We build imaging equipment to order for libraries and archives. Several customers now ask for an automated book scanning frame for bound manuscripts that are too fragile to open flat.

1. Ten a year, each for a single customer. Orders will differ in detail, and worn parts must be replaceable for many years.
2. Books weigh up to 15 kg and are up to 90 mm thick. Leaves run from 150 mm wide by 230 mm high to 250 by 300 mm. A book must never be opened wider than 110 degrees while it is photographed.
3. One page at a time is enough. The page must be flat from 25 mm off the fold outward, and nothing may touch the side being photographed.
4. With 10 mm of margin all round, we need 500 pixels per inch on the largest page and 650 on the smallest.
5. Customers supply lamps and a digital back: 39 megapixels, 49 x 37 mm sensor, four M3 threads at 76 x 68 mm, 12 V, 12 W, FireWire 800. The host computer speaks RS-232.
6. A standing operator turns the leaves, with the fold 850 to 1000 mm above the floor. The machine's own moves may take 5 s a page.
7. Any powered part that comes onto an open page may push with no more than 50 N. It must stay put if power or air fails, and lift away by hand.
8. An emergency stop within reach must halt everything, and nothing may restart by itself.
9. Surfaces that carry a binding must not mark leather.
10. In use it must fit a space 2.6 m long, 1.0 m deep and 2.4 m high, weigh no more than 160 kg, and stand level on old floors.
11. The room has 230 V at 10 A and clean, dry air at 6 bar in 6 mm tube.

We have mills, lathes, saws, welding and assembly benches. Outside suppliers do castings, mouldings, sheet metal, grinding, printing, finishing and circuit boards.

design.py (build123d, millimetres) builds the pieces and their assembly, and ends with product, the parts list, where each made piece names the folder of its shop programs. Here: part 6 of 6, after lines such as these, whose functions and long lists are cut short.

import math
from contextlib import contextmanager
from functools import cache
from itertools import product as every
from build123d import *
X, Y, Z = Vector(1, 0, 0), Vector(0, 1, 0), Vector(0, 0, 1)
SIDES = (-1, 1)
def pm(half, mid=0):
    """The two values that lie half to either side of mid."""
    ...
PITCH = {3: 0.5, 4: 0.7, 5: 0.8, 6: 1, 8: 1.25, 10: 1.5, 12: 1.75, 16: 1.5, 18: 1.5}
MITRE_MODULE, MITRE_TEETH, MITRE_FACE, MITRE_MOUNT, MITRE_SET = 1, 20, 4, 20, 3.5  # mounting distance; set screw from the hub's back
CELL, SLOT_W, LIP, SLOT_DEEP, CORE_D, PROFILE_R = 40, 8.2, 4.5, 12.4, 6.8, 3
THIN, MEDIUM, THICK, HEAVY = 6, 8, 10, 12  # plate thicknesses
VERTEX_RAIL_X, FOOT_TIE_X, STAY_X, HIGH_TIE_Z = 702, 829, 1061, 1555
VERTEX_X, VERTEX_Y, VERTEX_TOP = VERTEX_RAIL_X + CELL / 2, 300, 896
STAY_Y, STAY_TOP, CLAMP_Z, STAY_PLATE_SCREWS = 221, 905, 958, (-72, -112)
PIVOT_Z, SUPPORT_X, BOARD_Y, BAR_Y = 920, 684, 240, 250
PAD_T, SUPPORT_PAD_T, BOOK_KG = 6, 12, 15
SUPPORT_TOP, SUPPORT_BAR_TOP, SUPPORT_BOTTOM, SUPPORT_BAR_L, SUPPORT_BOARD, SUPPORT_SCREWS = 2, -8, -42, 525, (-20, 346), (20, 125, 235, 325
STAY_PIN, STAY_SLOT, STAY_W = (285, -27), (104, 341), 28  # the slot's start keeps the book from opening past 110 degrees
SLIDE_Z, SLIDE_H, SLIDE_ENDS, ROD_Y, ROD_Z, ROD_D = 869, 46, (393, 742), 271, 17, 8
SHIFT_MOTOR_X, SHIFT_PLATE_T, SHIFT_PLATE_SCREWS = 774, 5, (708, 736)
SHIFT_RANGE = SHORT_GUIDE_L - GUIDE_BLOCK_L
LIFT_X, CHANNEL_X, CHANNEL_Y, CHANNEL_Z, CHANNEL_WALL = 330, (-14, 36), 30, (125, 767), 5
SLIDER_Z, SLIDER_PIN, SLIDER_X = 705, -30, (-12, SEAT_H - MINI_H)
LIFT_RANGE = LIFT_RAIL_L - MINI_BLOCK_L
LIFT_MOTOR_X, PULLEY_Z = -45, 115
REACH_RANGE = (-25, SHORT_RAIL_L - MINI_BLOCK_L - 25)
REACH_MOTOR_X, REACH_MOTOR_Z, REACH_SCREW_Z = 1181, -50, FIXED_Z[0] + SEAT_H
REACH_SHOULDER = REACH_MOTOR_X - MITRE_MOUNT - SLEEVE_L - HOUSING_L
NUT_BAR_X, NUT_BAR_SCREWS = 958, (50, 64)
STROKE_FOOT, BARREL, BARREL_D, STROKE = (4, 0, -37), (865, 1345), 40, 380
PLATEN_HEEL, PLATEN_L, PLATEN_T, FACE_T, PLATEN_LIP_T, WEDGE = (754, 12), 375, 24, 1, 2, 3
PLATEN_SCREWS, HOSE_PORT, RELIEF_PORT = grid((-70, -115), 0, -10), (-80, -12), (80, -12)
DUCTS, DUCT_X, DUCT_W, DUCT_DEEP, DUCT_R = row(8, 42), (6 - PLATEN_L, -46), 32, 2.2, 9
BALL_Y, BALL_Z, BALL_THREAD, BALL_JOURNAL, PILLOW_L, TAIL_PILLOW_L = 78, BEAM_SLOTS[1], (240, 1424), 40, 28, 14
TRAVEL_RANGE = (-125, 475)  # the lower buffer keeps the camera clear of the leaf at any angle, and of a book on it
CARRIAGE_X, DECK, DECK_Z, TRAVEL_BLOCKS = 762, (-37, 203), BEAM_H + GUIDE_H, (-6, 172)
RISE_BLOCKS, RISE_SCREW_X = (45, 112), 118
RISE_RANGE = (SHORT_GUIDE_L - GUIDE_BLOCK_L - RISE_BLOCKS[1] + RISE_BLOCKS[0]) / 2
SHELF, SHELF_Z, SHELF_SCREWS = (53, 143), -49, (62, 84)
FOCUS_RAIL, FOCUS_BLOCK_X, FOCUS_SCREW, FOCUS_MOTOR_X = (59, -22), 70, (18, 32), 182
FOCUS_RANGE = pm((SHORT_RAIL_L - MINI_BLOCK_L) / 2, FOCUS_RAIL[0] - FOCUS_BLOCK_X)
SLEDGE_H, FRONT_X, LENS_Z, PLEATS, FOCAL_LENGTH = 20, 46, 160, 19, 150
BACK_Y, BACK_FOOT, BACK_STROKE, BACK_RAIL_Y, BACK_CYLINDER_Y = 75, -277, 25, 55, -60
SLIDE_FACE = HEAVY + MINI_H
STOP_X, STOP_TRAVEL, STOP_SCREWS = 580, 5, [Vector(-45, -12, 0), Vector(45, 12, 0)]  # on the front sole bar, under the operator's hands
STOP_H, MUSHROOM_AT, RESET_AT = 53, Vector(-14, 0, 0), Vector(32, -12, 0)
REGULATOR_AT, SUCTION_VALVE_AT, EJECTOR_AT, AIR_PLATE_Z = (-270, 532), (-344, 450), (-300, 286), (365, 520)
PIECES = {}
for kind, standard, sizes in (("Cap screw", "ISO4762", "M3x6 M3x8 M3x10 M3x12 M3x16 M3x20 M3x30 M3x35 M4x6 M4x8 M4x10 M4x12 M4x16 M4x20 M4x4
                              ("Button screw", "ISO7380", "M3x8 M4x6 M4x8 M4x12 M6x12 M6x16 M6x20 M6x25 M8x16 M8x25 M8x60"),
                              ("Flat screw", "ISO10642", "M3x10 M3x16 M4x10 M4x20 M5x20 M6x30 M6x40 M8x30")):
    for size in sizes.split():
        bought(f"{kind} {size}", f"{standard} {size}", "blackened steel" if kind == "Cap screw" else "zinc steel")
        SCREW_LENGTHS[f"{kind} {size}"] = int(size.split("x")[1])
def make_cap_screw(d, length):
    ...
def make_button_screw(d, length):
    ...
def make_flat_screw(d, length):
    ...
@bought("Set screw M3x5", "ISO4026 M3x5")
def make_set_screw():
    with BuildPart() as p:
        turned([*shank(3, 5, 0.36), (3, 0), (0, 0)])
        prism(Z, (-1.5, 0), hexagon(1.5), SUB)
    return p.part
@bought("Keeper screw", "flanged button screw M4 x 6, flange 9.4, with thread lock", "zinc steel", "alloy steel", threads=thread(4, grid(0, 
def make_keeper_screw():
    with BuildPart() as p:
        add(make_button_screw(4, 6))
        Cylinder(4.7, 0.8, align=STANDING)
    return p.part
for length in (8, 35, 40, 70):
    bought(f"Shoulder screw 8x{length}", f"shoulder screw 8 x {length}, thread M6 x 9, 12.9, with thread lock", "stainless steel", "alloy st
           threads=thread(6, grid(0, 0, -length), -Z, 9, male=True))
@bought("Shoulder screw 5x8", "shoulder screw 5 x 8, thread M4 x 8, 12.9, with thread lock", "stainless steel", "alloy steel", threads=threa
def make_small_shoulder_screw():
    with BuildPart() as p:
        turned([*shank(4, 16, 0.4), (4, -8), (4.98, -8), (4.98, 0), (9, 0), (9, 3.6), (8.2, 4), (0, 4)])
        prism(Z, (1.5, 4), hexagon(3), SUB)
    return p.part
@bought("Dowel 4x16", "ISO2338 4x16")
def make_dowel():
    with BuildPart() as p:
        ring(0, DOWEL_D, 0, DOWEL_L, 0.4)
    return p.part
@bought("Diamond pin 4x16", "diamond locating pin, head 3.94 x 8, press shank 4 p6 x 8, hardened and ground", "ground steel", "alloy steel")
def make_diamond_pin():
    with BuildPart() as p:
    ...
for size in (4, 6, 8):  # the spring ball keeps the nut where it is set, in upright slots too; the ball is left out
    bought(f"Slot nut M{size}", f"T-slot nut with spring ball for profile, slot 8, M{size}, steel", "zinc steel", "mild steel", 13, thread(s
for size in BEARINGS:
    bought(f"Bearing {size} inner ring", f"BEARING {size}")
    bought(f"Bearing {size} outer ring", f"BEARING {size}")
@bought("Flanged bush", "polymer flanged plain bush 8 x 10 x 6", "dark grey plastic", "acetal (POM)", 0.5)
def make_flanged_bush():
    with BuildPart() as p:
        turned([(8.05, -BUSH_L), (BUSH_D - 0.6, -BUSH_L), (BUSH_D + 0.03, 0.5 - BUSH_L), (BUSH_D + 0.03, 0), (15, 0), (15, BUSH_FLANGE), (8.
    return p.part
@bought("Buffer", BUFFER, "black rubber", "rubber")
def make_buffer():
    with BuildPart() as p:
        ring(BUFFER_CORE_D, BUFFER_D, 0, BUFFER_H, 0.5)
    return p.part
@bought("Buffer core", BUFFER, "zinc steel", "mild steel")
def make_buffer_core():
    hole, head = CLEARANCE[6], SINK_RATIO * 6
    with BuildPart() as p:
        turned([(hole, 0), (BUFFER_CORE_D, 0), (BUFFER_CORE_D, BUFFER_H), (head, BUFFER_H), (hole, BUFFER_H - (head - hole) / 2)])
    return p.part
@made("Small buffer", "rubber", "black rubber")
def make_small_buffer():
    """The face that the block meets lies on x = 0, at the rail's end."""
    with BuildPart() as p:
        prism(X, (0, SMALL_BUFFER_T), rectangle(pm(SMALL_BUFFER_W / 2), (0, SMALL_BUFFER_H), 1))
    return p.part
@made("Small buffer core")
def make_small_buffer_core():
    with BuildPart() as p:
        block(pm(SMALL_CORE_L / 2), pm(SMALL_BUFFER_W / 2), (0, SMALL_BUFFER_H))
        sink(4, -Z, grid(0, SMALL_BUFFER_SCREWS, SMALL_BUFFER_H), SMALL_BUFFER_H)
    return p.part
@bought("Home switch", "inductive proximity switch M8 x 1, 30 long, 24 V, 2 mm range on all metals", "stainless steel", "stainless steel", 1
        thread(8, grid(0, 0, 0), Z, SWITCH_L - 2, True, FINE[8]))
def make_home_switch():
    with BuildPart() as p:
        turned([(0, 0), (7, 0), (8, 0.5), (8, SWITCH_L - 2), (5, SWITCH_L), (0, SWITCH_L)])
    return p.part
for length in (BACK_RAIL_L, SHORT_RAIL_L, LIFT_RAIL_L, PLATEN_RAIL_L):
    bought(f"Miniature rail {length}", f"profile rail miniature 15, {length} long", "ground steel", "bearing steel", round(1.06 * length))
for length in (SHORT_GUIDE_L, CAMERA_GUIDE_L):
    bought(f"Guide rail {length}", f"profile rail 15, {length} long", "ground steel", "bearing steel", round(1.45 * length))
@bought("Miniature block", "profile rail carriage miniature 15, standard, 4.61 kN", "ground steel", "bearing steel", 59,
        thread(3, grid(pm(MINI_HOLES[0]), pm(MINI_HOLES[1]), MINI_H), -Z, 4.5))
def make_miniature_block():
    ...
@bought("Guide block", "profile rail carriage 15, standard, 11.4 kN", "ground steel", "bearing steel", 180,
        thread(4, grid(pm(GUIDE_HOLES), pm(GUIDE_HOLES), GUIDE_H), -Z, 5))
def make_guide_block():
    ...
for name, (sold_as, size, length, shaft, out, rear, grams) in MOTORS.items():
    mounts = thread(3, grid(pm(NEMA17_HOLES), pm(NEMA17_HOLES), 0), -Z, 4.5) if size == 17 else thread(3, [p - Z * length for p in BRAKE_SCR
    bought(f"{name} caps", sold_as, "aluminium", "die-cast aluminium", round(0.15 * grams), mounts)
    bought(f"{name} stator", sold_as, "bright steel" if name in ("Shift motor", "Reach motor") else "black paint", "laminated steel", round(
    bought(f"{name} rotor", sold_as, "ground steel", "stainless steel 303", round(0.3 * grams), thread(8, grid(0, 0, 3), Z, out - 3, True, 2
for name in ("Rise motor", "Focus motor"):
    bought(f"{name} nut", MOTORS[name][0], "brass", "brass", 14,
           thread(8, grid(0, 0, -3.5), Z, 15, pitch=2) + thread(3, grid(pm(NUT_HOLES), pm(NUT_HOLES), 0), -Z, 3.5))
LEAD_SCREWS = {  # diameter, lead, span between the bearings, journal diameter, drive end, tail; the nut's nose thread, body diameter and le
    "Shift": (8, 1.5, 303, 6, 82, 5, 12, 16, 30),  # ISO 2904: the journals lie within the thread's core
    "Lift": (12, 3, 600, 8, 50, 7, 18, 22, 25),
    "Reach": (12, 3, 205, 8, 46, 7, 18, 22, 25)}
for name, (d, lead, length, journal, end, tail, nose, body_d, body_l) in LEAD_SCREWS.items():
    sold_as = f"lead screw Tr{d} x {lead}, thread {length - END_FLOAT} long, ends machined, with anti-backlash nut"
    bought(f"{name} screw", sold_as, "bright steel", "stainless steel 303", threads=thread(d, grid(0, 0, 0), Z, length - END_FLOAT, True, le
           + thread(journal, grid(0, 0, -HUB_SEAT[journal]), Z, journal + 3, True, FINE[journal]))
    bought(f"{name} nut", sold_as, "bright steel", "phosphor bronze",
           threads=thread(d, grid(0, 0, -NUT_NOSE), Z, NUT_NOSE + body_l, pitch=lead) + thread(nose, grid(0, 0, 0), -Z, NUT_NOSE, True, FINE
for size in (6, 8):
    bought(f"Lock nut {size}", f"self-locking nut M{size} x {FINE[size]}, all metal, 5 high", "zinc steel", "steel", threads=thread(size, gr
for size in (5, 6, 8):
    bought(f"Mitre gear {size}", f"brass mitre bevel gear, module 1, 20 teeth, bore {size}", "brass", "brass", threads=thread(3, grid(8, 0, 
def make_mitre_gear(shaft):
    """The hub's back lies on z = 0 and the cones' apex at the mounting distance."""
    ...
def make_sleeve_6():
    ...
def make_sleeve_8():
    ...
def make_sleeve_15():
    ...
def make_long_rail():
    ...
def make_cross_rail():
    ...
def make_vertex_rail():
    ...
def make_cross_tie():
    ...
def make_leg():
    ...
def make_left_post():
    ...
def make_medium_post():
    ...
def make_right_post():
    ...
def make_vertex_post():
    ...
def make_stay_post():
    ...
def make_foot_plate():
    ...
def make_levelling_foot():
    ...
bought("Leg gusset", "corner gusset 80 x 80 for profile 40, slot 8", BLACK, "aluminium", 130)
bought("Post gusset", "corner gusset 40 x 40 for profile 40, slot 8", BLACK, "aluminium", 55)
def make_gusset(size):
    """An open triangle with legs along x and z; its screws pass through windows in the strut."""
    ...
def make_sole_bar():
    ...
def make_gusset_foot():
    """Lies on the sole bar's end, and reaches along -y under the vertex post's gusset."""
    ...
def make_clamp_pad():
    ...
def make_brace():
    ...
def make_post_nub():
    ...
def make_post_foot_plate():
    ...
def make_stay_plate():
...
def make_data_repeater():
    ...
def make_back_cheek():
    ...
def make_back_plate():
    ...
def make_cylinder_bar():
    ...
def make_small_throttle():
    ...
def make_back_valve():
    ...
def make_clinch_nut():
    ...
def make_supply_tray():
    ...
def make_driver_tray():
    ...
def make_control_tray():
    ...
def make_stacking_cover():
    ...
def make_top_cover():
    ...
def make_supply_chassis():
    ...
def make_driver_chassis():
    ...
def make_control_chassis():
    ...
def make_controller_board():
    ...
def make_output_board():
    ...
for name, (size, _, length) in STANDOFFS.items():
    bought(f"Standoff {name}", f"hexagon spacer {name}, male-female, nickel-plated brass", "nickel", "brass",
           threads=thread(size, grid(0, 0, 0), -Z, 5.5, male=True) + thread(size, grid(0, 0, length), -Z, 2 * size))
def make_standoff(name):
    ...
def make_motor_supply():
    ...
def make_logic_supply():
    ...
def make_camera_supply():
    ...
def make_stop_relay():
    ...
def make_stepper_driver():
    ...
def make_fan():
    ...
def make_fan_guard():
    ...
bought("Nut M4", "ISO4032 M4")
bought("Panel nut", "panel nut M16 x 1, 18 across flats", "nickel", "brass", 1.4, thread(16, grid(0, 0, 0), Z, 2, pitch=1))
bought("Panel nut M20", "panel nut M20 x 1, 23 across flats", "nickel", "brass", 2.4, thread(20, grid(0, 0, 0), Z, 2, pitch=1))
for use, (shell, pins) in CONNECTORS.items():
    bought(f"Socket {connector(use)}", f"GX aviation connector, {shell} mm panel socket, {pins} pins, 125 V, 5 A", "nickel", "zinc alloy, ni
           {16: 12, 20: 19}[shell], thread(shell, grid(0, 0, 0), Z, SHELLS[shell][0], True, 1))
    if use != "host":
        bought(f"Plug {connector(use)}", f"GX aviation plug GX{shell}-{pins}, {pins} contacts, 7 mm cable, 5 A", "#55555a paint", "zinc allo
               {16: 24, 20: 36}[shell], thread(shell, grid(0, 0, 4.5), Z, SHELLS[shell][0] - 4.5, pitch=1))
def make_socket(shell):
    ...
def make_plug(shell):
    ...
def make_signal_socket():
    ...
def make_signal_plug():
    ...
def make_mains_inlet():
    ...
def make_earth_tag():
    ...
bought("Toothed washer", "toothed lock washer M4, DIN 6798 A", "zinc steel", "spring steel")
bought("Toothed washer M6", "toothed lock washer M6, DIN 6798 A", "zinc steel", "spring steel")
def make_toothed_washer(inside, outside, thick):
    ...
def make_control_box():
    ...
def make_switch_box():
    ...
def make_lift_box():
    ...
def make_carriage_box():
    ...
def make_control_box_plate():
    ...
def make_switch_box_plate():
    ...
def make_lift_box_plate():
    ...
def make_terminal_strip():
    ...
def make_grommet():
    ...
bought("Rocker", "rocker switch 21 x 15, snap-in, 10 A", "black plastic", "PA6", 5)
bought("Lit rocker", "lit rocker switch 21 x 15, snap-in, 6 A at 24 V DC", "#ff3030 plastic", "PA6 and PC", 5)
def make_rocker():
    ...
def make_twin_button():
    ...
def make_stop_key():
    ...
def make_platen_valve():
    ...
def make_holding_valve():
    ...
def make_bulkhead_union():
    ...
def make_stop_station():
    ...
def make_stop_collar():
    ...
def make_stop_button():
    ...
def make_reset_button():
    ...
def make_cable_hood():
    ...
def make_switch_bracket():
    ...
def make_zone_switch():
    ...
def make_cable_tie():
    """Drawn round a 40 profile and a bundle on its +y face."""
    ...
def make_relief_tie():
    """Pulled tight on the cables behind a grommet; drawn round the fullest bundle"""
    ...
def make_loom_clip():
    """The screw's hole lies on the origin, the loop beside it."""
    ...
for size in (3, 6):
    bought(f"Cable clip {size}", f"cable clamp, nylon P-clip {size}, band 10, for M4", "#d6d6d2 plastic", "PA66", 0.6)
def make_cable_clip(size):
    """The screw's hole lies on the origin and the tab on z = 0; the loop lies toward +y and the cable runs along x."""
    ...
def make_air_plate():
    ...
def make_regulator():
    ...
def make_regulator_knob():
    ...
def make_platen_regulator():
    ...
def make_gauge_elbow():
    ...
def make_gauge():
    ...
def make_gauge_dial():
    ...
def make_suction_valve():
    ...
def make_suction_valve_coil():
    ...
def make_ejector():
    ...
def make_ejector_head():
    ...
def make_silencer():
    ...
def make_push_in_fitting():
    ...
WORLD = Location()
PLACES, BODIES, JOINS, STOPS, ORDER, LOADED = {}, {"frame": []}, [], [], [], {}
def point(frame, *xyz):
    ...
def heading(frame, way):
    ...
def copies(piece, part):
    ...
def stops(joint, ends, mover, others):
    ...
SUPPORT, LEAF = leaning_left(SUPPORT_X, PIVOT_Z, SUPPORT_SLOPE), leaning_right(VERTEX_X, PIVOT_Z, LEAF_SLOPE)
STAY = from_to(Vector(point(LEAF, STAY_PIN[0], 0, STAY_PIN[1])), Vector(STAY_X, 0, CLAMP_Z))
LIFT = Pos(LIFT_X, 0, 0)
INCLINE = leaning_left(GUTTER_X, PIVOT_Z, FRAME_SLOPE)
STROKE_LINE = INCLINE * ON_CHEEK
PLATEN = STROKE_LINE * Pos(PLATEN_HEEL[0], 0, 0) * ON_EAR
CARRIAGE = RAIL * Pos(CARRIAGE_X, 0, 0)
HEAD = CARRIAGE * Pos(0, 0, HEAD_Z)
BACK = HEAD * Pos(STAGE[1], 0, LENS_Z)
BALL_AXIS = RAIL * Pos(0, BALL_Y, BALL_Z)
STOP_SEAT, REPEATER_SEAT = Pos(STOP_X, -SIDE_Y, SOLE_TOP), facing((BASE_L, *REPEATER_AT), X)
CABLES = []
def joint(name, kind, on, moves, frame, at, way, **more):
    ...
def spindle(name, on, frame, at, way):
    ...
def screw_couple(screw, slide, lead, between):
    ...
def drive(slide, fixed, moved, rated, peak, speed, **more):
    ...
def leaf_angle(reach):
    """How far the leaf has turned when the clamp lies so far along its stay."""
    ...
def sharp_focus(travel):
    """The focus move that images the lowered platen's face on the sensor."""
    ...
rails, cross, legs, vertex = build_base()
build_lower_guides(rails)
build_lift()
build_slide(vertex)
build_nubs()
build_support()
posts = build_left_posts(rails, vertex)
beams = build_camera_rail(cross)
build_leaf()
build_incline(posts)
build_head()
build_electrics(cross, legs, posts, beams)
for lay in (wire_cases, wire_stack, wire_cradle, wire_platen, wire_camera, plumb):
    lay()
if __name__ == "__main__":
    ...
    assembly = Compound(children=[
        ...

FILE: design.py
        *copies("Mitre gear 5", make_mitre_gear(5)),  # Mitre gear 5
        *copies("Mitre gear 6", make_mitre_gear(6)),  # Mitre gear 6
        *copies("Mitre gear 8", make_mitre_gear(8)),  # Mitre gear 8
        *copies("Sleeve 6", make_sleeve_6()),  # Sleeve 6
        *copies("Sleeve 8", make_sleeve_8()),  # Sleeve 8
        *copies("Sleeve 15", make_sleeve_15()),  # Sleeve 15
        *copies("Long rail", make_long_rail()),  # Long rail
        *copies("Cross rail", make_cross_rail()),  # Cross rail
        *copies("Vertex rail", make_vertex_rail()),  # Vertex rail
        *copies("Cross tie", make_cross_tie()),  # Cross tie
        *copies("Leg", make_leg()),  # Leg
        *copies("Left post", make_left_post()),  # Left post
        *copies("Medium post", make_medium_post()),  # Medium post
        *copies("Right post", make_right_post()),  # Right post
        *copies("Vertex post", make_vertex_post()),  # Vertex post
        *copies("Stay post", make_stay_post()),  # Stay post
        *copies("Foot plate", make_foot_plate()),  # Foot plate
        *copies("Levelling foot", make_levelling_foot()),  # Levelling foot
        *copies("Leg gusset", make_gusset(2 * CELL)),  # Leg gusset
        *copies("Post gusset", make_gusset(CELL)),  # Post gusset
        *copies("Sole bar", make_sole_bar()),  # Sole bar
        *copies("Gusset foot", make_gusset_foot()),  # Gusset foot
        *copies("Clamp pad", make_clamp_pad()),  # Clamp pad
        *copies("Brace", make_brace()),  # Brace
        *copies("Post nub", make_post_nub()),  # Post nub
        *copies("Post foot plate", make_post_foot_plate()),  # Post foot plate
        *copies("Stay plate", make_stay_plate()),  # Stay plate
        *copies("Cleat", make_cleat()),  # Cleat
        *copies("Tool holder", make_tool_holder()),  # Tool holder
        *copies("Thumb screw", make_thumb_screw()),  # Thumb screw
        *copies("Hex driver", make_hex_driver()),  # Hex driver
        *copies("Leaf bar", make_leaf_bar()),  # Leaf bar
        *copies("Leaf board", make_leaf_board()),  # Leaf board
        *copies("Leaf pad", make_leaf_pad()),  # Leaf pad
        *copies("Edge bar", make_edge_bar()),  # Edge bar
        *copies("Stay", make_stay()),  # Stay
        *copies("Clamp knob", make_clamp_knob()),  # Clamp knob
        *copies("Pivot nub", make_pivot_nub()),  # Pivot nub
        *copies("Support bar", make_support_bar()),  # Support bar
        *copies("Support board", make_support_board()),  # Support board
        *copies("Support pad", make_support_pad()),  # Support pad
        *copies("Extension bar", make_extension_bar()),  # Extension bar
        *copies("Support cross bar", make_support_cross_bar()),  # Support cross bar
        *copies("Link lug", make_link_lug()),  # Link lug
        *copies("Lift link", make_lift_link()),  # Lift link
        *copies("Slide bar", make_slide_bar()),  # Slide bar
        *copies("Head block", make_head_block()),  # Head block
        *copies("Tail block", make_tail_block()),  # Tail block
        *copies("Guide rod", make_guide_rod()),  # Guide rod
        *copies("Ball bush", make_ball_bush()),  # Ball bush
        *copies("Tray", make_tray()),  # Tray
        *copies("Shift motor plate", make_shift_motor_plate()),  # Shift motor plate
        *copies("Hand wheel", make_hand_wheel()),  # Hand wheel
        *copies("Pivot post", make_pivot_post()),  # Pivot post
        *copies("Tie bar", make_tie_bar()),  # Tie bar
        *copies("Cross plate", make_cross_plate()),  # Cross plate
        *copies("Column web", make_column_web()),  # Column web
        *copies("Lift channel", make_lift_channel()),  # Lift channel
        *copies("Bearing housing", make_bearing_housing()),  # Bearing housing
        *copies("Tail housing", make_tail_housing()),  # Tail housing
        *copies("Lift slider", make_lift_slider()),  # Lift slider
        *copies("Lift motor plate", make_lift_motor_plate()),  # Lift motor plate
        *copies("Belt guard", make_belt_guard()),  # Belt guard
        *copies("Pulley", make_pulley()),  # Pulley
        *copies("Belt", make_belt()),  # Belt
        *copies("Post angle", make_post_angle()),  # Post angle
        *copies("Fixed bar", make_fixed_bar()),  # Fixed bar
        *copies("Head plate", make_head_plate()),  # Head plate
        *copies("Gear guard", make_gear_guard()),  # Gear guard
        *copies("Tail plate", make_tail_plate()),  # Tail plate
        *copies("Motor pillar", make_motor_pillar()),  # Motor pillar
        *copies("Jack shaft", make_jack_shaft()),  # Jack shaft
        *copies("Reach coupling", make_coupling("Reach coupling")),  # Reach coupling
        *copies("Travel coupling", make_coupling("Travel coupling")),  # Travel coupling
        *copies("Cheek", make_cheek()),  # Cheek
        *copies("Nut bar", make_nut_bar()),  # Nut bar
        *copies("Top bar", make_top_bar()),  # Top bar
        *copies("Platen cylinder", make_cylinder("Platen cylinder")),  # Platen cylinder
        *copies("Back cylinder", make_cylinder("Back cylinder")),  # Back cylinder
        *copies("Platen cylinder rod", make_cylinder_rod("Platen cylinder", STROKE)),  # Platen cylinder rod
        *copies("Back cylinder rod", make_cylinder_rod("Back cylinder", BACK_STROKE)),  # Back cylinder rod
        *copies("Thin nut M12", make_nut(12, 18, 6)),  # Thin nut M12
        *copies("Thin nut M10", make_nut(10, 16, 5)),  # Thin nut M10
        *copies("Thin nut M8", make_nut(8, 13, 4)),  # Thin nut M8
        *copies("Thin nut M6", make_nut(6, 10, 3.2)),  # Thin nut M6
        *copies("Floating joint", make_floating_joint()),  # Floating joint
        *copies("Throttle", make_throttle()),  # Throttle
        *copies("Reed switch", make_reed_switch()),  # Reed switch
        *copies("Platen ear", make_platen_ear()),  # Platen ear
        *copies("Platen body", make_platen_body()),  # Platen body
        *copies("Platen face", make_platen_face()),  # Platen face
        *copies("Platen lip", make_platen_lip()),  # Platen lip
        *copies("Relief valve", make_relief_valve()),  # Relief valve
        *copies("Hose tail", make_hose_tail()),  # Hose tail
        *copies("Hose clip", make_hose_clip()),  # Hose clip
        *copies("Camera beam", make_camera_beam()),  # Camera beam
        *copies("Beam end plate", make_beam_end_plate()),  # Beam end plate
        *copies("Bulkhead", make_bulkhead()),  # Bulkhead
        *copies("Pillow block", make_pillow_block()),  # Pillow block
        *copies("Tail pillow block", make_tail_pillow_block()),  # Tail pillow block
        *copies("Coupling guard", make_coupling_guard()),  # Coupling guard
        *copies("Ball screw", make_ball_screw()),  # Ball screw
        *copies("Ball nut", make_ball_nut()),  # Ball nut
        *copies("Lock nut", make_lock_nut()),  # Lock nut
        *copies("Brake body", make_brake_body()),  # Brake body
        *copies("Brake rotor", make_brake_rotor()),  # Brake rotor
        *copies("Hanger plate", make_hanger_plate()),  # Hanger plate
        *copies("Thick washer", make_thick_washer()),  # Thick washer
        *copies("Foot angle", make_foot_angle()),  # Foot angle
        *copies("Deck", make_deck()),  # Deck
        *copies("Nut wall", make_nut_wall()),  # Nut wall
        *copies("Rear wall", make_rear_wall()),  # Rear wall

        *copies("Home target", make_home_target()),  # Home target
        *copies("Under plate", make_under_plate()),  # Under plate
        *copies("Keeper plate", make_keeper_plate()),  # Keeper plate
        *copies("Riser", make_riser()),  # Riser
        *copies("Stage", make_stage()),  # Stage
        *copies("Stage gusset", make_stage_gusset()),  # Stage gusset
        *copies("Rise motor shelf", make_rise_motor_shelf()),  # Rise motor shelf
        *copies("Focus motor plate", make_focus_motor_plate()),  # Focus motor plate
        *copies("Nose plate", make_nose_plate()),  # Nose plate
        *copies("Focus sledge", make_focus_sledge()),  # Focus sledge
        *copies("Front standard", make_front_standard()),  # Front standard
        *copies("Lens", make_lens()),  # Lens
        *copies("Lens glass", make_lens_glass()),  # Lens glass
        *copies("Lens ring", make_lens_ring()),  # Lens ring
        *copies("Bellows", make_bellows()),  # Bellows
        *copies("Front bellows frame", make_front_bellows_frame()),  # Front bellows frame
        *copies("Rear bellows frame", make_rear_bellows_frame()),  # Rear bellows frame
        *copies("Rear standard", make_rear_standard()),  # Rear standard
        *copies("Light trap", make_light_trap()),  # Light trap
        *copies("Light seal", make_light_seal()),  # Light seal
        *copies("Back slide", make_back_slide()),  # Back slide
        *copies("Digital back", make_digital_back()),  # Digital back
        *copies("Data plug", make_data_plug()),  # Data plug
        *copies("Data repeater", make_data_repeater()),  # Data repeater
        *copies("Back cheek", make_back_cheek()),  # Back cheek
        *copies("Back plate", make_back_plate()),  # Back plate
        *copies("Cylinder bar", make_cylinder_bar()),  # Cylinder bar
        *copies("Small throttle", make_small_throttle()),  # Small throttle
        *copies("Back valve", make_back_valve()),  # Back valve
        *copies("Clinch nut", make_clinch_nut()),  # Clinch nut
        *copies("Supply tray", make_supply_tray()),  # Supply tray
        *copies("Driver tray", make_driver_tray()),  # Driver tray
        *copies("Control tray", make_control_tray()),  # Control tray
        *copies("Stacking cover", make_stacking_cover()),  # Stacking cover
        *copies("Top cover", make_top_cover()),  # Top cover
        *copies("Supply chassis", make_supply_chassis()),  # Supply chassis
        *copies("Driver chassis", make_driver_chassis()),  # Driver chassis
        *copies("Control chassis", make_control_chassis()),  # Control chassis
        *copies("Controller board", make_controller_board()),  # Controller board
        *copies("Output board", make_output_board()),  # Output board
        *copies("Standoff M3x10", make_standoff("M3x10")),  # Standoff M3x10
        *copies("Standoff M4x40", make_standoff("M4x40")),  # Standoff M4x40
        *copies("Standoff M4x50", make_standoff("M4x50")),  # Standoff M4x50
        *copies("Standoff M4x65", make_standoff("M4x65")),  # Standoff M4x65
        *copies("Motor supply", make_motor_supply()),  # Motor supply
        *copies("Logic supply", make_logic_supply()),  # Logic supply
        *copies("Camera supply", make_camera_supply()),  # Camera supply
        *copies("Stop relay", make_stop_relay()),  # Stop relay
        *copies("Stepper driver", make_stepper_driver()),  # Stepper driver
        *copies("Fan", make_fan()),  # Fan
        *copies("Fan guard", make_fan_guard()),  # Fan guard
        *copies("Nut M4", make_nut(4, 7, 3.2)),  # Nut M4
        *copies("Panel nut", make_nut(16, 18, 2)),  # Panel nut
        *copies("Panel nut M20", make_nut(20, 23, 2)),  # Panel nut M20
        *copies("Socket GX16 3 pins", make_socket(16)),  # Socket GX16 3 pins
        *copies("Socket GX16 4 pins", make_socket(16)),  # Socket GX16 4 pins
        *copies("Socket GX16 5 pins", make_socket(16)),  # Socket GX16 5 pins
        *copies("Socket GX16 6 pins", make_socket(16)),  # Socket GX16 6 pins
        *copies("Socket GX16 7 pins", make_socket(16)),  # Socket GX16 7 pins
        *copies("Socket GX16 8 pins", make_socket(16)),  # Socket GX16 8 pins
        *copies("Socket GX16 9 pins", make_socket(16)),  # Socket GX16 9 pins
        *copies("Socket GX16 10 pins", make_socket(16)),  # Socket GX16 10 pins
        *copies("Socket GX20 5 pins", make_socket(20)),  # Socket GX20 5 pins
        *copies("Socket GX20 6 pins", make_socket(20)),  # Socket GX20 6 pins
        *copies("Socket GX20 7 pins", make_socket(20)),  # Socket GX20 7 pins
        *copies("Socket GX20 9 pins", make_socket(20)),  # Socket GX20 9 pins
        *copies("Socket GX20 10 pins", make_socket(20)),  # Socket GX20 10 pins
        *copies("Socket GX20 12 pins", make_socket(20)),  # Socket GX20 12 pins
        *copies("Socket GX20 14 pins", make_socket(20)),  # Socket GX20 14 pins
        *copies("Plug GX16 4 pins", make_plug(16)),  # Plug GX16 4 pins
        *copies("Plug GX16 5 pins", make_plug(16)),  # Plug GX16 5 pins
        *copies("Plug GX16 6 pins", make_plug(16)),  # Plug GX16 6 pins
        *copies("Plug GX16 7 pins", make_plug(16)),  # Plug GX16 7 pins
        *copies("Plug GX16 8 pins", make_plug(16)),  # Plug GX16 8 pins
        *copies("Plug GX16 9 pins", make_plug(16)),  # Plug GX16 9 pins
        *copies("Plug GX16 10 pins", make_plug(16)),  # Plug GX16 10 pins
        *copies("Plug GX20 5 pins", make_plug(20)),  # Plug GX20 5 pins
        *copies("Plug GX20 6 pins", make_plug(20)),  # Plug GX20 6 pins
        *copies("Plug GX20 7 pins", make_plug(20)),  # Plug GX20 7 pins
        *copies("Plug GX20 9 pins", make_plug(20)),  # Plug GX20 9 pins
        *copies("Plug GX20 10 pins", make_plug(20)),  # Plug GX20 10 pins
        *copies("Plug GX20 12 pins", make_plug(20)),  # Plug GX20 12 pins
        *copies("Plug GX20 14 pins", make_plug(20)),  # Plug GX20 14 pins
        *copies("Signal socket", make_signal_socket()),  # Signal socket
        *copies("Signal plug", make_signal_plug()),  # Signal plug
        *copies("Mains inlet", make_mains_inlet()),  # Mains inlet
        *copies("Earth tag", make_earth_tag()),  # Earth tag
        *copies("Toothed washer", make_toothed_washer(4.3, 8, 0.5)),  # Toothed washer
        *copies("Toothed washer M6", make_toothed_washer(6.4, 11, 0.7)),  # Toothed washer M6
        *copies("Control box", make_control_box()),  # Control box
        *copies("Switch box", make_switch_box()),  # Switch box
        *copies("Lift box", make_lift_box()),  # Lift box
        *copies("Carriage box", make_carriage_box()),  # Carriage box
        *copies("Control box plate", make_control_box_plate()),  # Control box plate
        *copies("Switch box plate", make_switch_box_plate()),  # Switch box plate
        *copies("Lift box plate", make_lift_box_plate()),  # Lift box plate
        *copies("Terminal strip", make_terminal_strip()),  # Terminal strip
        *copies("Grommet", make_grommet()),  # Grommet
        *copies("Rocker", make_rocker()),  # Rocker
        *copies("Lit rocker", make_rocker()),  # Lit rocker
        *copies("Twin button", make_twin_button()),  # Twin button
        *copies("Stop key", make_stop_key()),  # Stop key
        *copies("Platen valve", make_platen_valve()),  # Platen valve
        *copies("Holding valve", make_holding_valve()),  # Holding valve
        *copies("Platen regulator", make_platen_regulator()),  # Platen regulator
        *copies("Bulkhead union", make_bulkhead_union()),  # Bulkhead union
        *copies("Stop station", make_stop_station()),  # Stop station
        *copies("Stop button", make_stop_button()),  # Stop button
        *copies("Stop collar", make_stop_collar()),  # Stop collar
        *copies("Reset button", make_reset_button()),  # Reset button
        *copies("Cable hood", make_cable_hood()),  # Cable hood
        *copies("Switch bracket", make_switch_bracket()),  # Switch bracket
        *copies("Zone switch", make_zone_switch()),  # Zone switch
        *copies("Cable tie", make_cable_tie()),  # Cable tie
        *copies("Relief tie", make_relief_tie()),  # Relief tie
        *copies("Loom clip", make_loom_clip()),  # Loom clip
        *copies("Cable clip 3", make_cable_clip(3)),  # Cable clip 3
        *copies("Cable clip 6", make_cable_clip(6)),  # Cable clip 6
        *copies("Air plate", make_air_plate()),  # Air plate
        *copies("Regulator", make_regulator()),  # Regulator
        *copies("Regulator knob", make_regulator_knob()),  # Regulator knob
        *copies("Gauge elbow", make_gauge_elbow()),  # Gauge elbow
        *copies("Gauge", make_gauge()),  # Gauge
        *copies("Gauge dial", make_gauge_dial()),  # Gauge dial
        *copies("Suction valve", make_suction_valve()),  # Suction valve
        *copies("Suction valve coil", make_suction_valve_coil()),  # Suction valve coil
        *copies("Ejector", make_ejector()),  # Ejector
        *copies("Ejector head", make_ejector_head()),  # Ejector head
        *copies("Silencer", make_silencer()),  # Silencer
        *copies("Push-in fitting", make_push_in_fitting()),  # Push-in fitting
        *copies("Cap screw M3x6", make_cap_screw(3, 6)),  # Cap screw M3x6
        *copies("Cap screw M3x8", make_cap_screw(3, 8)),  # Cap screw M3x8
        *copies("Cap screw M3x10", make_cap_screw(3, 10)),  # Cap screw M3x10
        *copies("Cap screw M3x12", make_cap_screw(3, 12)),  # Cap screw M3x12
        *copies("Cap screw M3x16", make_cap_screw(3, 16)),  # Cap screw M3x16
        *copies("Cap screw M3x20", make_cap_screw(3, 20)),  # Cap screw M3x20
        *copies("Cap screw M3x30", make_cap_screw(3, 30)),  # Cap screw M3x30
        *copies("Cap screw M3x35", make_cap_screw(3, 35)),  # Cap screw M3x35
        *copies("Cap screw M4x6", make_cap_screw(4, 6)),  # Cap screw M4x6
        *copies("Cap screw M4x8", make_cap_screw(4, 8)),  # Cap screw M4x8
        *copies("Cap screw M4x10", make_cap_screw(4, 10)),  # Cap screw M4x10
        *copies("Cap screw M4x12", make_cap_screw(4, 12)),  # Cap screw M4x12
        *copies("Cap screw M4x16", make_cap_screw(4, 16)),  # Cap screw M4x16
        *copies("Cap screw M4x20", make_cap_screw(4, 20)),  # Cap screw M4x20
        *copies("Cap screw M4x40", make_cap_screw(4, 40)),  # Cap screw M4x40
        *copies("Cap screw M4x45", make_cap_screw(4, 45)),  # Cap screw M4x45
        *copies("Cap screw M4x55", make_cap_screw(4, 55)),  # Cap screw M4x55
        *copies("Cap screw M4x60", make_cap_screw(4, 60)),  # Cap screw M4x60
        *copies("Cap screw M5x14", make_cap_screw(5, 14)),  # Cap screw M5x14
        *copies("Cap screw M5x16", make_cap_screw(5, 16)),  # Cap screw M5x16
        *copies("Cap screw M5x20", make_cap_screw(5, 20)),  # Cap screw M5x20
        *copies("Cap screw M5x25", make_cap_screw(5, 25)),  # Cap screw M5x25
        *copies("Cap screw M5x30", make_cap_screw(5, 30)),  # Cap screw M5x30
        *copies("Cap screw M6x20", make_cap_screw(6, 20)),  # Cap screw M6x20
        *copies("Cap screw M6x30", make_cap_screw(6, 30)),  # Cap screw M6x30
        *copies("Cap screw M8x20", make_cap_screw(8, 20)),  # Cap screw M8x20
        *copies("Cap screw M8x30", make_cap_screw(8, 30)),  # Cap screw M8x30
        *copies("Button screw M3x8", make_button_screw(3, 8)),  # Button screw M3x8
        *copies("Button screw M4x6", make_button_screw(4, 6)),  # Button screw M4x6
        *copies("Button screw M4x8", make_button_screw(4, 8)),  # Button screw M4x8
        *copies("Button screw M4x12", make_button_screw(4, 12)),  # Button screw M4x12
        *copies("Button screw M6x12", make_button_screw(6, 12)),  # Button screw M6x12
        *copies("Button screw M6x16", make_button_screw(6, 16)),  # Button screw M6x16
        *copies("Button screw M6x20", make_button_screw(6, 20)),  # Button screw M6x20
        *copies("Button screw M6x25", make_button_screw(6, 25)),  # Button screw M6x25
        *copies("Button screw M8x16", make_button_screw(8, 16)),  # Button screw M8x16
        *copies("Button screw M8x25", make_button_screw(8, 25)),  # Button screw M8x25
        *copies("Button screw M8x60", make_button_screw(8, 60)),  # Button screw M8x60
        *copies("Flat screw M3x10", make_flat_screw(3, 10)),  # Flat screw M3x10
        *copies("Flat screw M3x16", make_flat_screw(3, 16)),  # Flat screw M3x16
        *copies("Flat screw M4x10", make_flat_screw(4, 10)),  # Flat screw M4x10
        *copies("Flat screw M4x20", make_flat_screw(4, 20)),  # Flat screw M4x20
        *copies("Flat screw M5x20", make_flat_screw(5, 20)),  # Flat screw M5x20
        *copies("Flat screw M6x30", make_flat_screw(6, 30)),  # Flat screw M6x30
        *copies("Flat screw M6x40", make_flat_screw(6, 40)),  # Flat screw M6x40
        *copies("Flat screw M8x30", make_flat_screw(8, 30)),  # Flat screw M8x30
    ])

    leaf_range = [leaf_angle(reach) for reach in STAY_SLOT]
    stops("leaf", leaf_range, "Stay-1", ["Cap screw M8x30-1"] * 2)
    ends = dict(zip(("front", "rear"), SIDES))
    slackened = {f"{end} knob": 180 for end in ends}
    product = {
        "name": "Rare-book imaging stand",
        "yearly": 10,
        "pieces": PIECES, "bodies": BODIES, "joins": JOINS, "stops": STOPS, "order": ORDER,

        "joints": [
            joint("shift", "slide", "frame", "cradle", WORLD, (SUPPORT_X, -ROD_Y, SLIDE_Z), -X, range=[0, SHIFT_RANGE]),
            spindle("shift screw", "frame", WORLD, (VERTEX_X, -ROD_Y, SLIDE_Z), -X),
            spindle("shift rotor", "frame", WORLD, (SHIFT_MOTOR_X, -ROD_Y, SLIDE_Z - MITRE_MOUNT), Z),
            joint("lift", "slide", "cradle", "lift slider", LIFT, (0, 0, SLIDER_Z), Z, range=[-LIFT_RANGE, 0]),
            spindle("lift screw", "cradle", LIFT, (0, 0, HOUSING_Z[0]), Z),
            spindle("lift rotor", "cradle", LIFT, (LIFT_MOTOR_X, 0, CHANNEL_Z[0]), Z),
            spindle("link", "lift slider", WORLD, LINK_FOOT, Y),
            spindle("support", "cradle", WORLD, (SUPPORT_X, 0, PIVOT_Z), Y),
            joint("leaf", "hinge", "frame", "leaf", LEAF, (0, 0, 0), -Y, range=leaf_range, after=slackened, holds_by=["Clamp knob-1", "Stay-1"]),
            *[spindle(f"{end} stay", "leaf", STAY, (0, side * BAR_Y, 0), Y) for end, side in ends.items()],
            *[joint(f"{end} knob", "screw", "frame", f"{end} knob", WORLD, (STAY_X, side * BAR_Y, CLAMP_Z), Y * side, pitch=PITCH[8], range=[0, 12 * 360], comes_out=True)
              for end, side in ends.items()],
            joint("reach", "slide", "frame", "platen frame", INCLINE, (NUT_BAR_X, 0, REACH_SCREW_Z), X, range=list(REACH_RANGE)),
            spindle("reach screw", "frame", INCLINE, (REACH_SHOULDER, 0, REACH_SCREW_Z), X),
            spindle("reach rotor", "frame", INCLINE, (REACH_MOTOR_X, 0, REACH_SCREW_Z - MITRE_MOUNT), Z),
            joint("platen", "slide", "platen frame", "platen", STROKE_LINE, (PLATEN_HEEL[0], 0, 0), -X, range=[0, STROKE]),
            joint("travel", "slide", "frame", "carriage", BALL_AXIS, (CARRIAGE_X, 0, 0), X, range=list(TRAVEL_RANGE)),
            spindle("travel screw", "frame", BALL_AXIS, (BALL_THREAD[0], 0, 0), X),
            joint("rise", "slide", "carriage", "head", CARRIAGE, (RISE_SCREW_X, 0, DECK_Z), Z, range=list(pm(RISE_RANGE))),
            spindle("rise screw", "head", HEAD, (RISE_SCREW_X, 0, SHELF_Z), -Z),
            joint("focus", "slide", "head", "lens", HEAD, (FRONT_X, *FOCUS_SCREW), X, range=list(FOCUS_RANGE)),
            spindle("focus screw", "head", HEAD, (FOCUS_MOTOR_X, *FOCUS_SCREW), X),
            joint("back shift", "slide", "head", "back", BACK, (SLIDE_FACE + HEAVY / 2, BACK_CYLINDER_Y, BACK_TAIL), Z, range=[0, BACK_STROKE]),
            spindle("pressure knob", "frame", WORLD, (-THIN - 20, *REGULATOR_AT), Z),
            joint("emergency stop", "slide", "frame", "stop button", STOP_SEAT, MUSHROOM_AT + Z * 60, -Z, range=[0, STOP_TRAVEL])],
        "loops": [
            {"between": ["link", "support"], "at": list(LINK_HEAD), "axis": list(Y)},
            *[{"between": [f"{end} stay", "frame"], "type": "slot", "at": [STAY_X, side * BAR_Y, CLAMP_Z], "axis": list(Y), "along": heading(STAY, X)}
              for end, side in ends.items()]],
        "couples": [
            *[screw_couple(f"{name.lower()} screw", name.lower(), LEAD_SCREWS[name][1], [f"{name} screw-1", f"{name} nut-1"]) for name in LEAD_SCREWS],
            screw_couple("travel screw", "travel", 5, ["Ball screw-1", "Ball nut-1"]),
            screw_couple("rise screw", "rise", 2, ["Rise motor rotor-1", "Rise motor nut-1"]),
            screw_couple("focus screw", "focus", 2, ["Focus motor rotor-1", "Focus motor nut-1"]),
            {"follows": "shift rotor", "drive": "shift screw", "ratio": 1, "between": ["Mitre gear 5-1", "Mitre gear 6-1"]},
            {"follows": "reach rotor", "drive": "reach screw", "ratio": -1, "between": ["Mitre gear 8-2", "Mitre gear 8-1"]},
            {"follows": "lift rotor", "drive": "lift screw", "between": ["Pulley-2", "Pulley-1"], "belt": "Belt-1"}],
        # Mains, 100 to 240 V, fused 6.3 A and switched in the inlet: both supplies; chassis and tray each have their own earth screw.
        # 48 V, 7.3 A, motor supply, through the stop relay and two 5 A pins each way: six stepper drivers of 4.2 A. Each motor has its
        #   own plug and cable: shift 1 A, lift, reach and travel 2.8 A, rise and focus 1.7 A (these two by way of the carriage box).
        # 24 V, 4.5 A, logic supply, 2.4 A drawn, through three lit rockers: controller board and fans; the stop relay's coil; camera supply.
        #   Output board, fed through the stop relay: platen valve (two coils) and suction valve by the control box cable, back valve (two coils)
        #   and shutter trigger by the carriage cable, travel brake by the travel motor's cable.
        #   Controller inputs: shift, lift and reach home switches and the zone switch by their motors' cables; travel limit, rise and
        #   focus home switches by the carriage cable; two reed switches, start, stop and the rocker by the control box cable; the stop
        #   relay's third contact by the 24 V lead.
        # 12 V, 3 A, camera supply, through the rocker on the top case: digital back and shutter, by the carriage cable.
        # Cores in use: steps A 11, steps B 12, control box 10, carriage 9, stop 6, 24 V 5, switches 5; on the carriage's strip 9 + 4 + 4.
        # Images: one screened FireWire 800 cable from the back to the repeater, whose other port takes the host's. The host socket is RS-232.
        # The emergency stop's two contacts drop the stop relay: motors and valves lose their supply, and the brake closes. The controller
        #   sees this and clears its steps and outputs. Only the reset button closes the relay again; start then homes all axes.
        # Air, 3.5 bar from the regulator: ejector and back cylinder; 1.5 bar from the platen regulator: the rod side of the platen cylinder,
        #   153 N against 45 N of weight and 20 N of friction. Its other side only breathes into the control box, so air never pushes the
        #   platen down: the second coil opens the holding valve, and it sinks by its weight. With both coils off it stays, and lifts by hand.
        # Shift, lift and reach run only while the upper reed switch reports the platen withdrawn.
        "cables": CABLES,
        "slings": [["Bellows-1", "head", "lens"]],
        "drives": [
            drive("shift", "Shift motor stator-1", "Shift motor rotor-1", 100, 147, 15),
            drive("lift", "Large motor stator-1", "Large motor rotor-1", 500, 800, 15),
            drive("reach", "Reach motor stator-1", "Reach motor rotor-1", 300, 500, 15),
            drive("platen", "Platen cylinder-1", "Platen cylinder rod-1", 130, 150, 200),  # upward only
            drive("travel", "Large motor stator-2", "Large motor rotor-2", 600, 1200, 40, brake=True),
            drive("rise", "Rise motor stator-1", "Rise motor rotor-1", 200, 300, 8),
            drive("focus", "Focus motor stator-1", "Focus motor rotor-1", 200, 300, 5),
            drive("back shift", "Back cylinder-1", "Back cylinder rod-1", 60, 70, 50)],
        "tools": [{"on": "Platen face-1", "at": point(PLATEN, -PLATEN_L / 2, 0, 0), "payload_kg": 0.1},
                  {"on": "Support pad-1", "at": point(SUPPORT, sum(SUPPORT_BOARD) / 2, 0, SUPPORT_TOP), "payload_kg": BOOK_KG}],
        "carries": [{"on": ["Support pad-1", "Leaf pad-1"], "newtons": 10 * BOOK_KG}],
        "spec": {"grams": 142000,
                 "volts": 230, "watts": 450,
                 "flows": [{"of": "air", "bar": 0.05, "in": point(PLATEN, -100, DUCTS[2], -FACE_T - DUCT_DEEP / 2), "out": point(PLATEN, 20, *HOSE_PORT), "bore": 2}]},
        "show": [
            {"move": {"shift": 60, "lift": -45, "reach": 40}, "seconds": 1.2},
            {"move": {"shift": 20, "lift": 0, "reach": -10}, "seconds": 1},
            {"move": {"travel": 300, "rise": -30, "focus": sharp_focus(300)}, "seconds": 1.2},
            {"move": {"platen": STROKE}, "seconds": 1},
            {"move": {"back shift": BACK_STROKE}, "seconds": 0.4},
            {"move": {"platen": 0, "back shift": 0}, "seconds": 1},
            {"move": {"shift": 0, "lift": 0, "reach": 0, "travel": 0, "rise": 0, "focus": 0}, "seconds": 1.4}]}
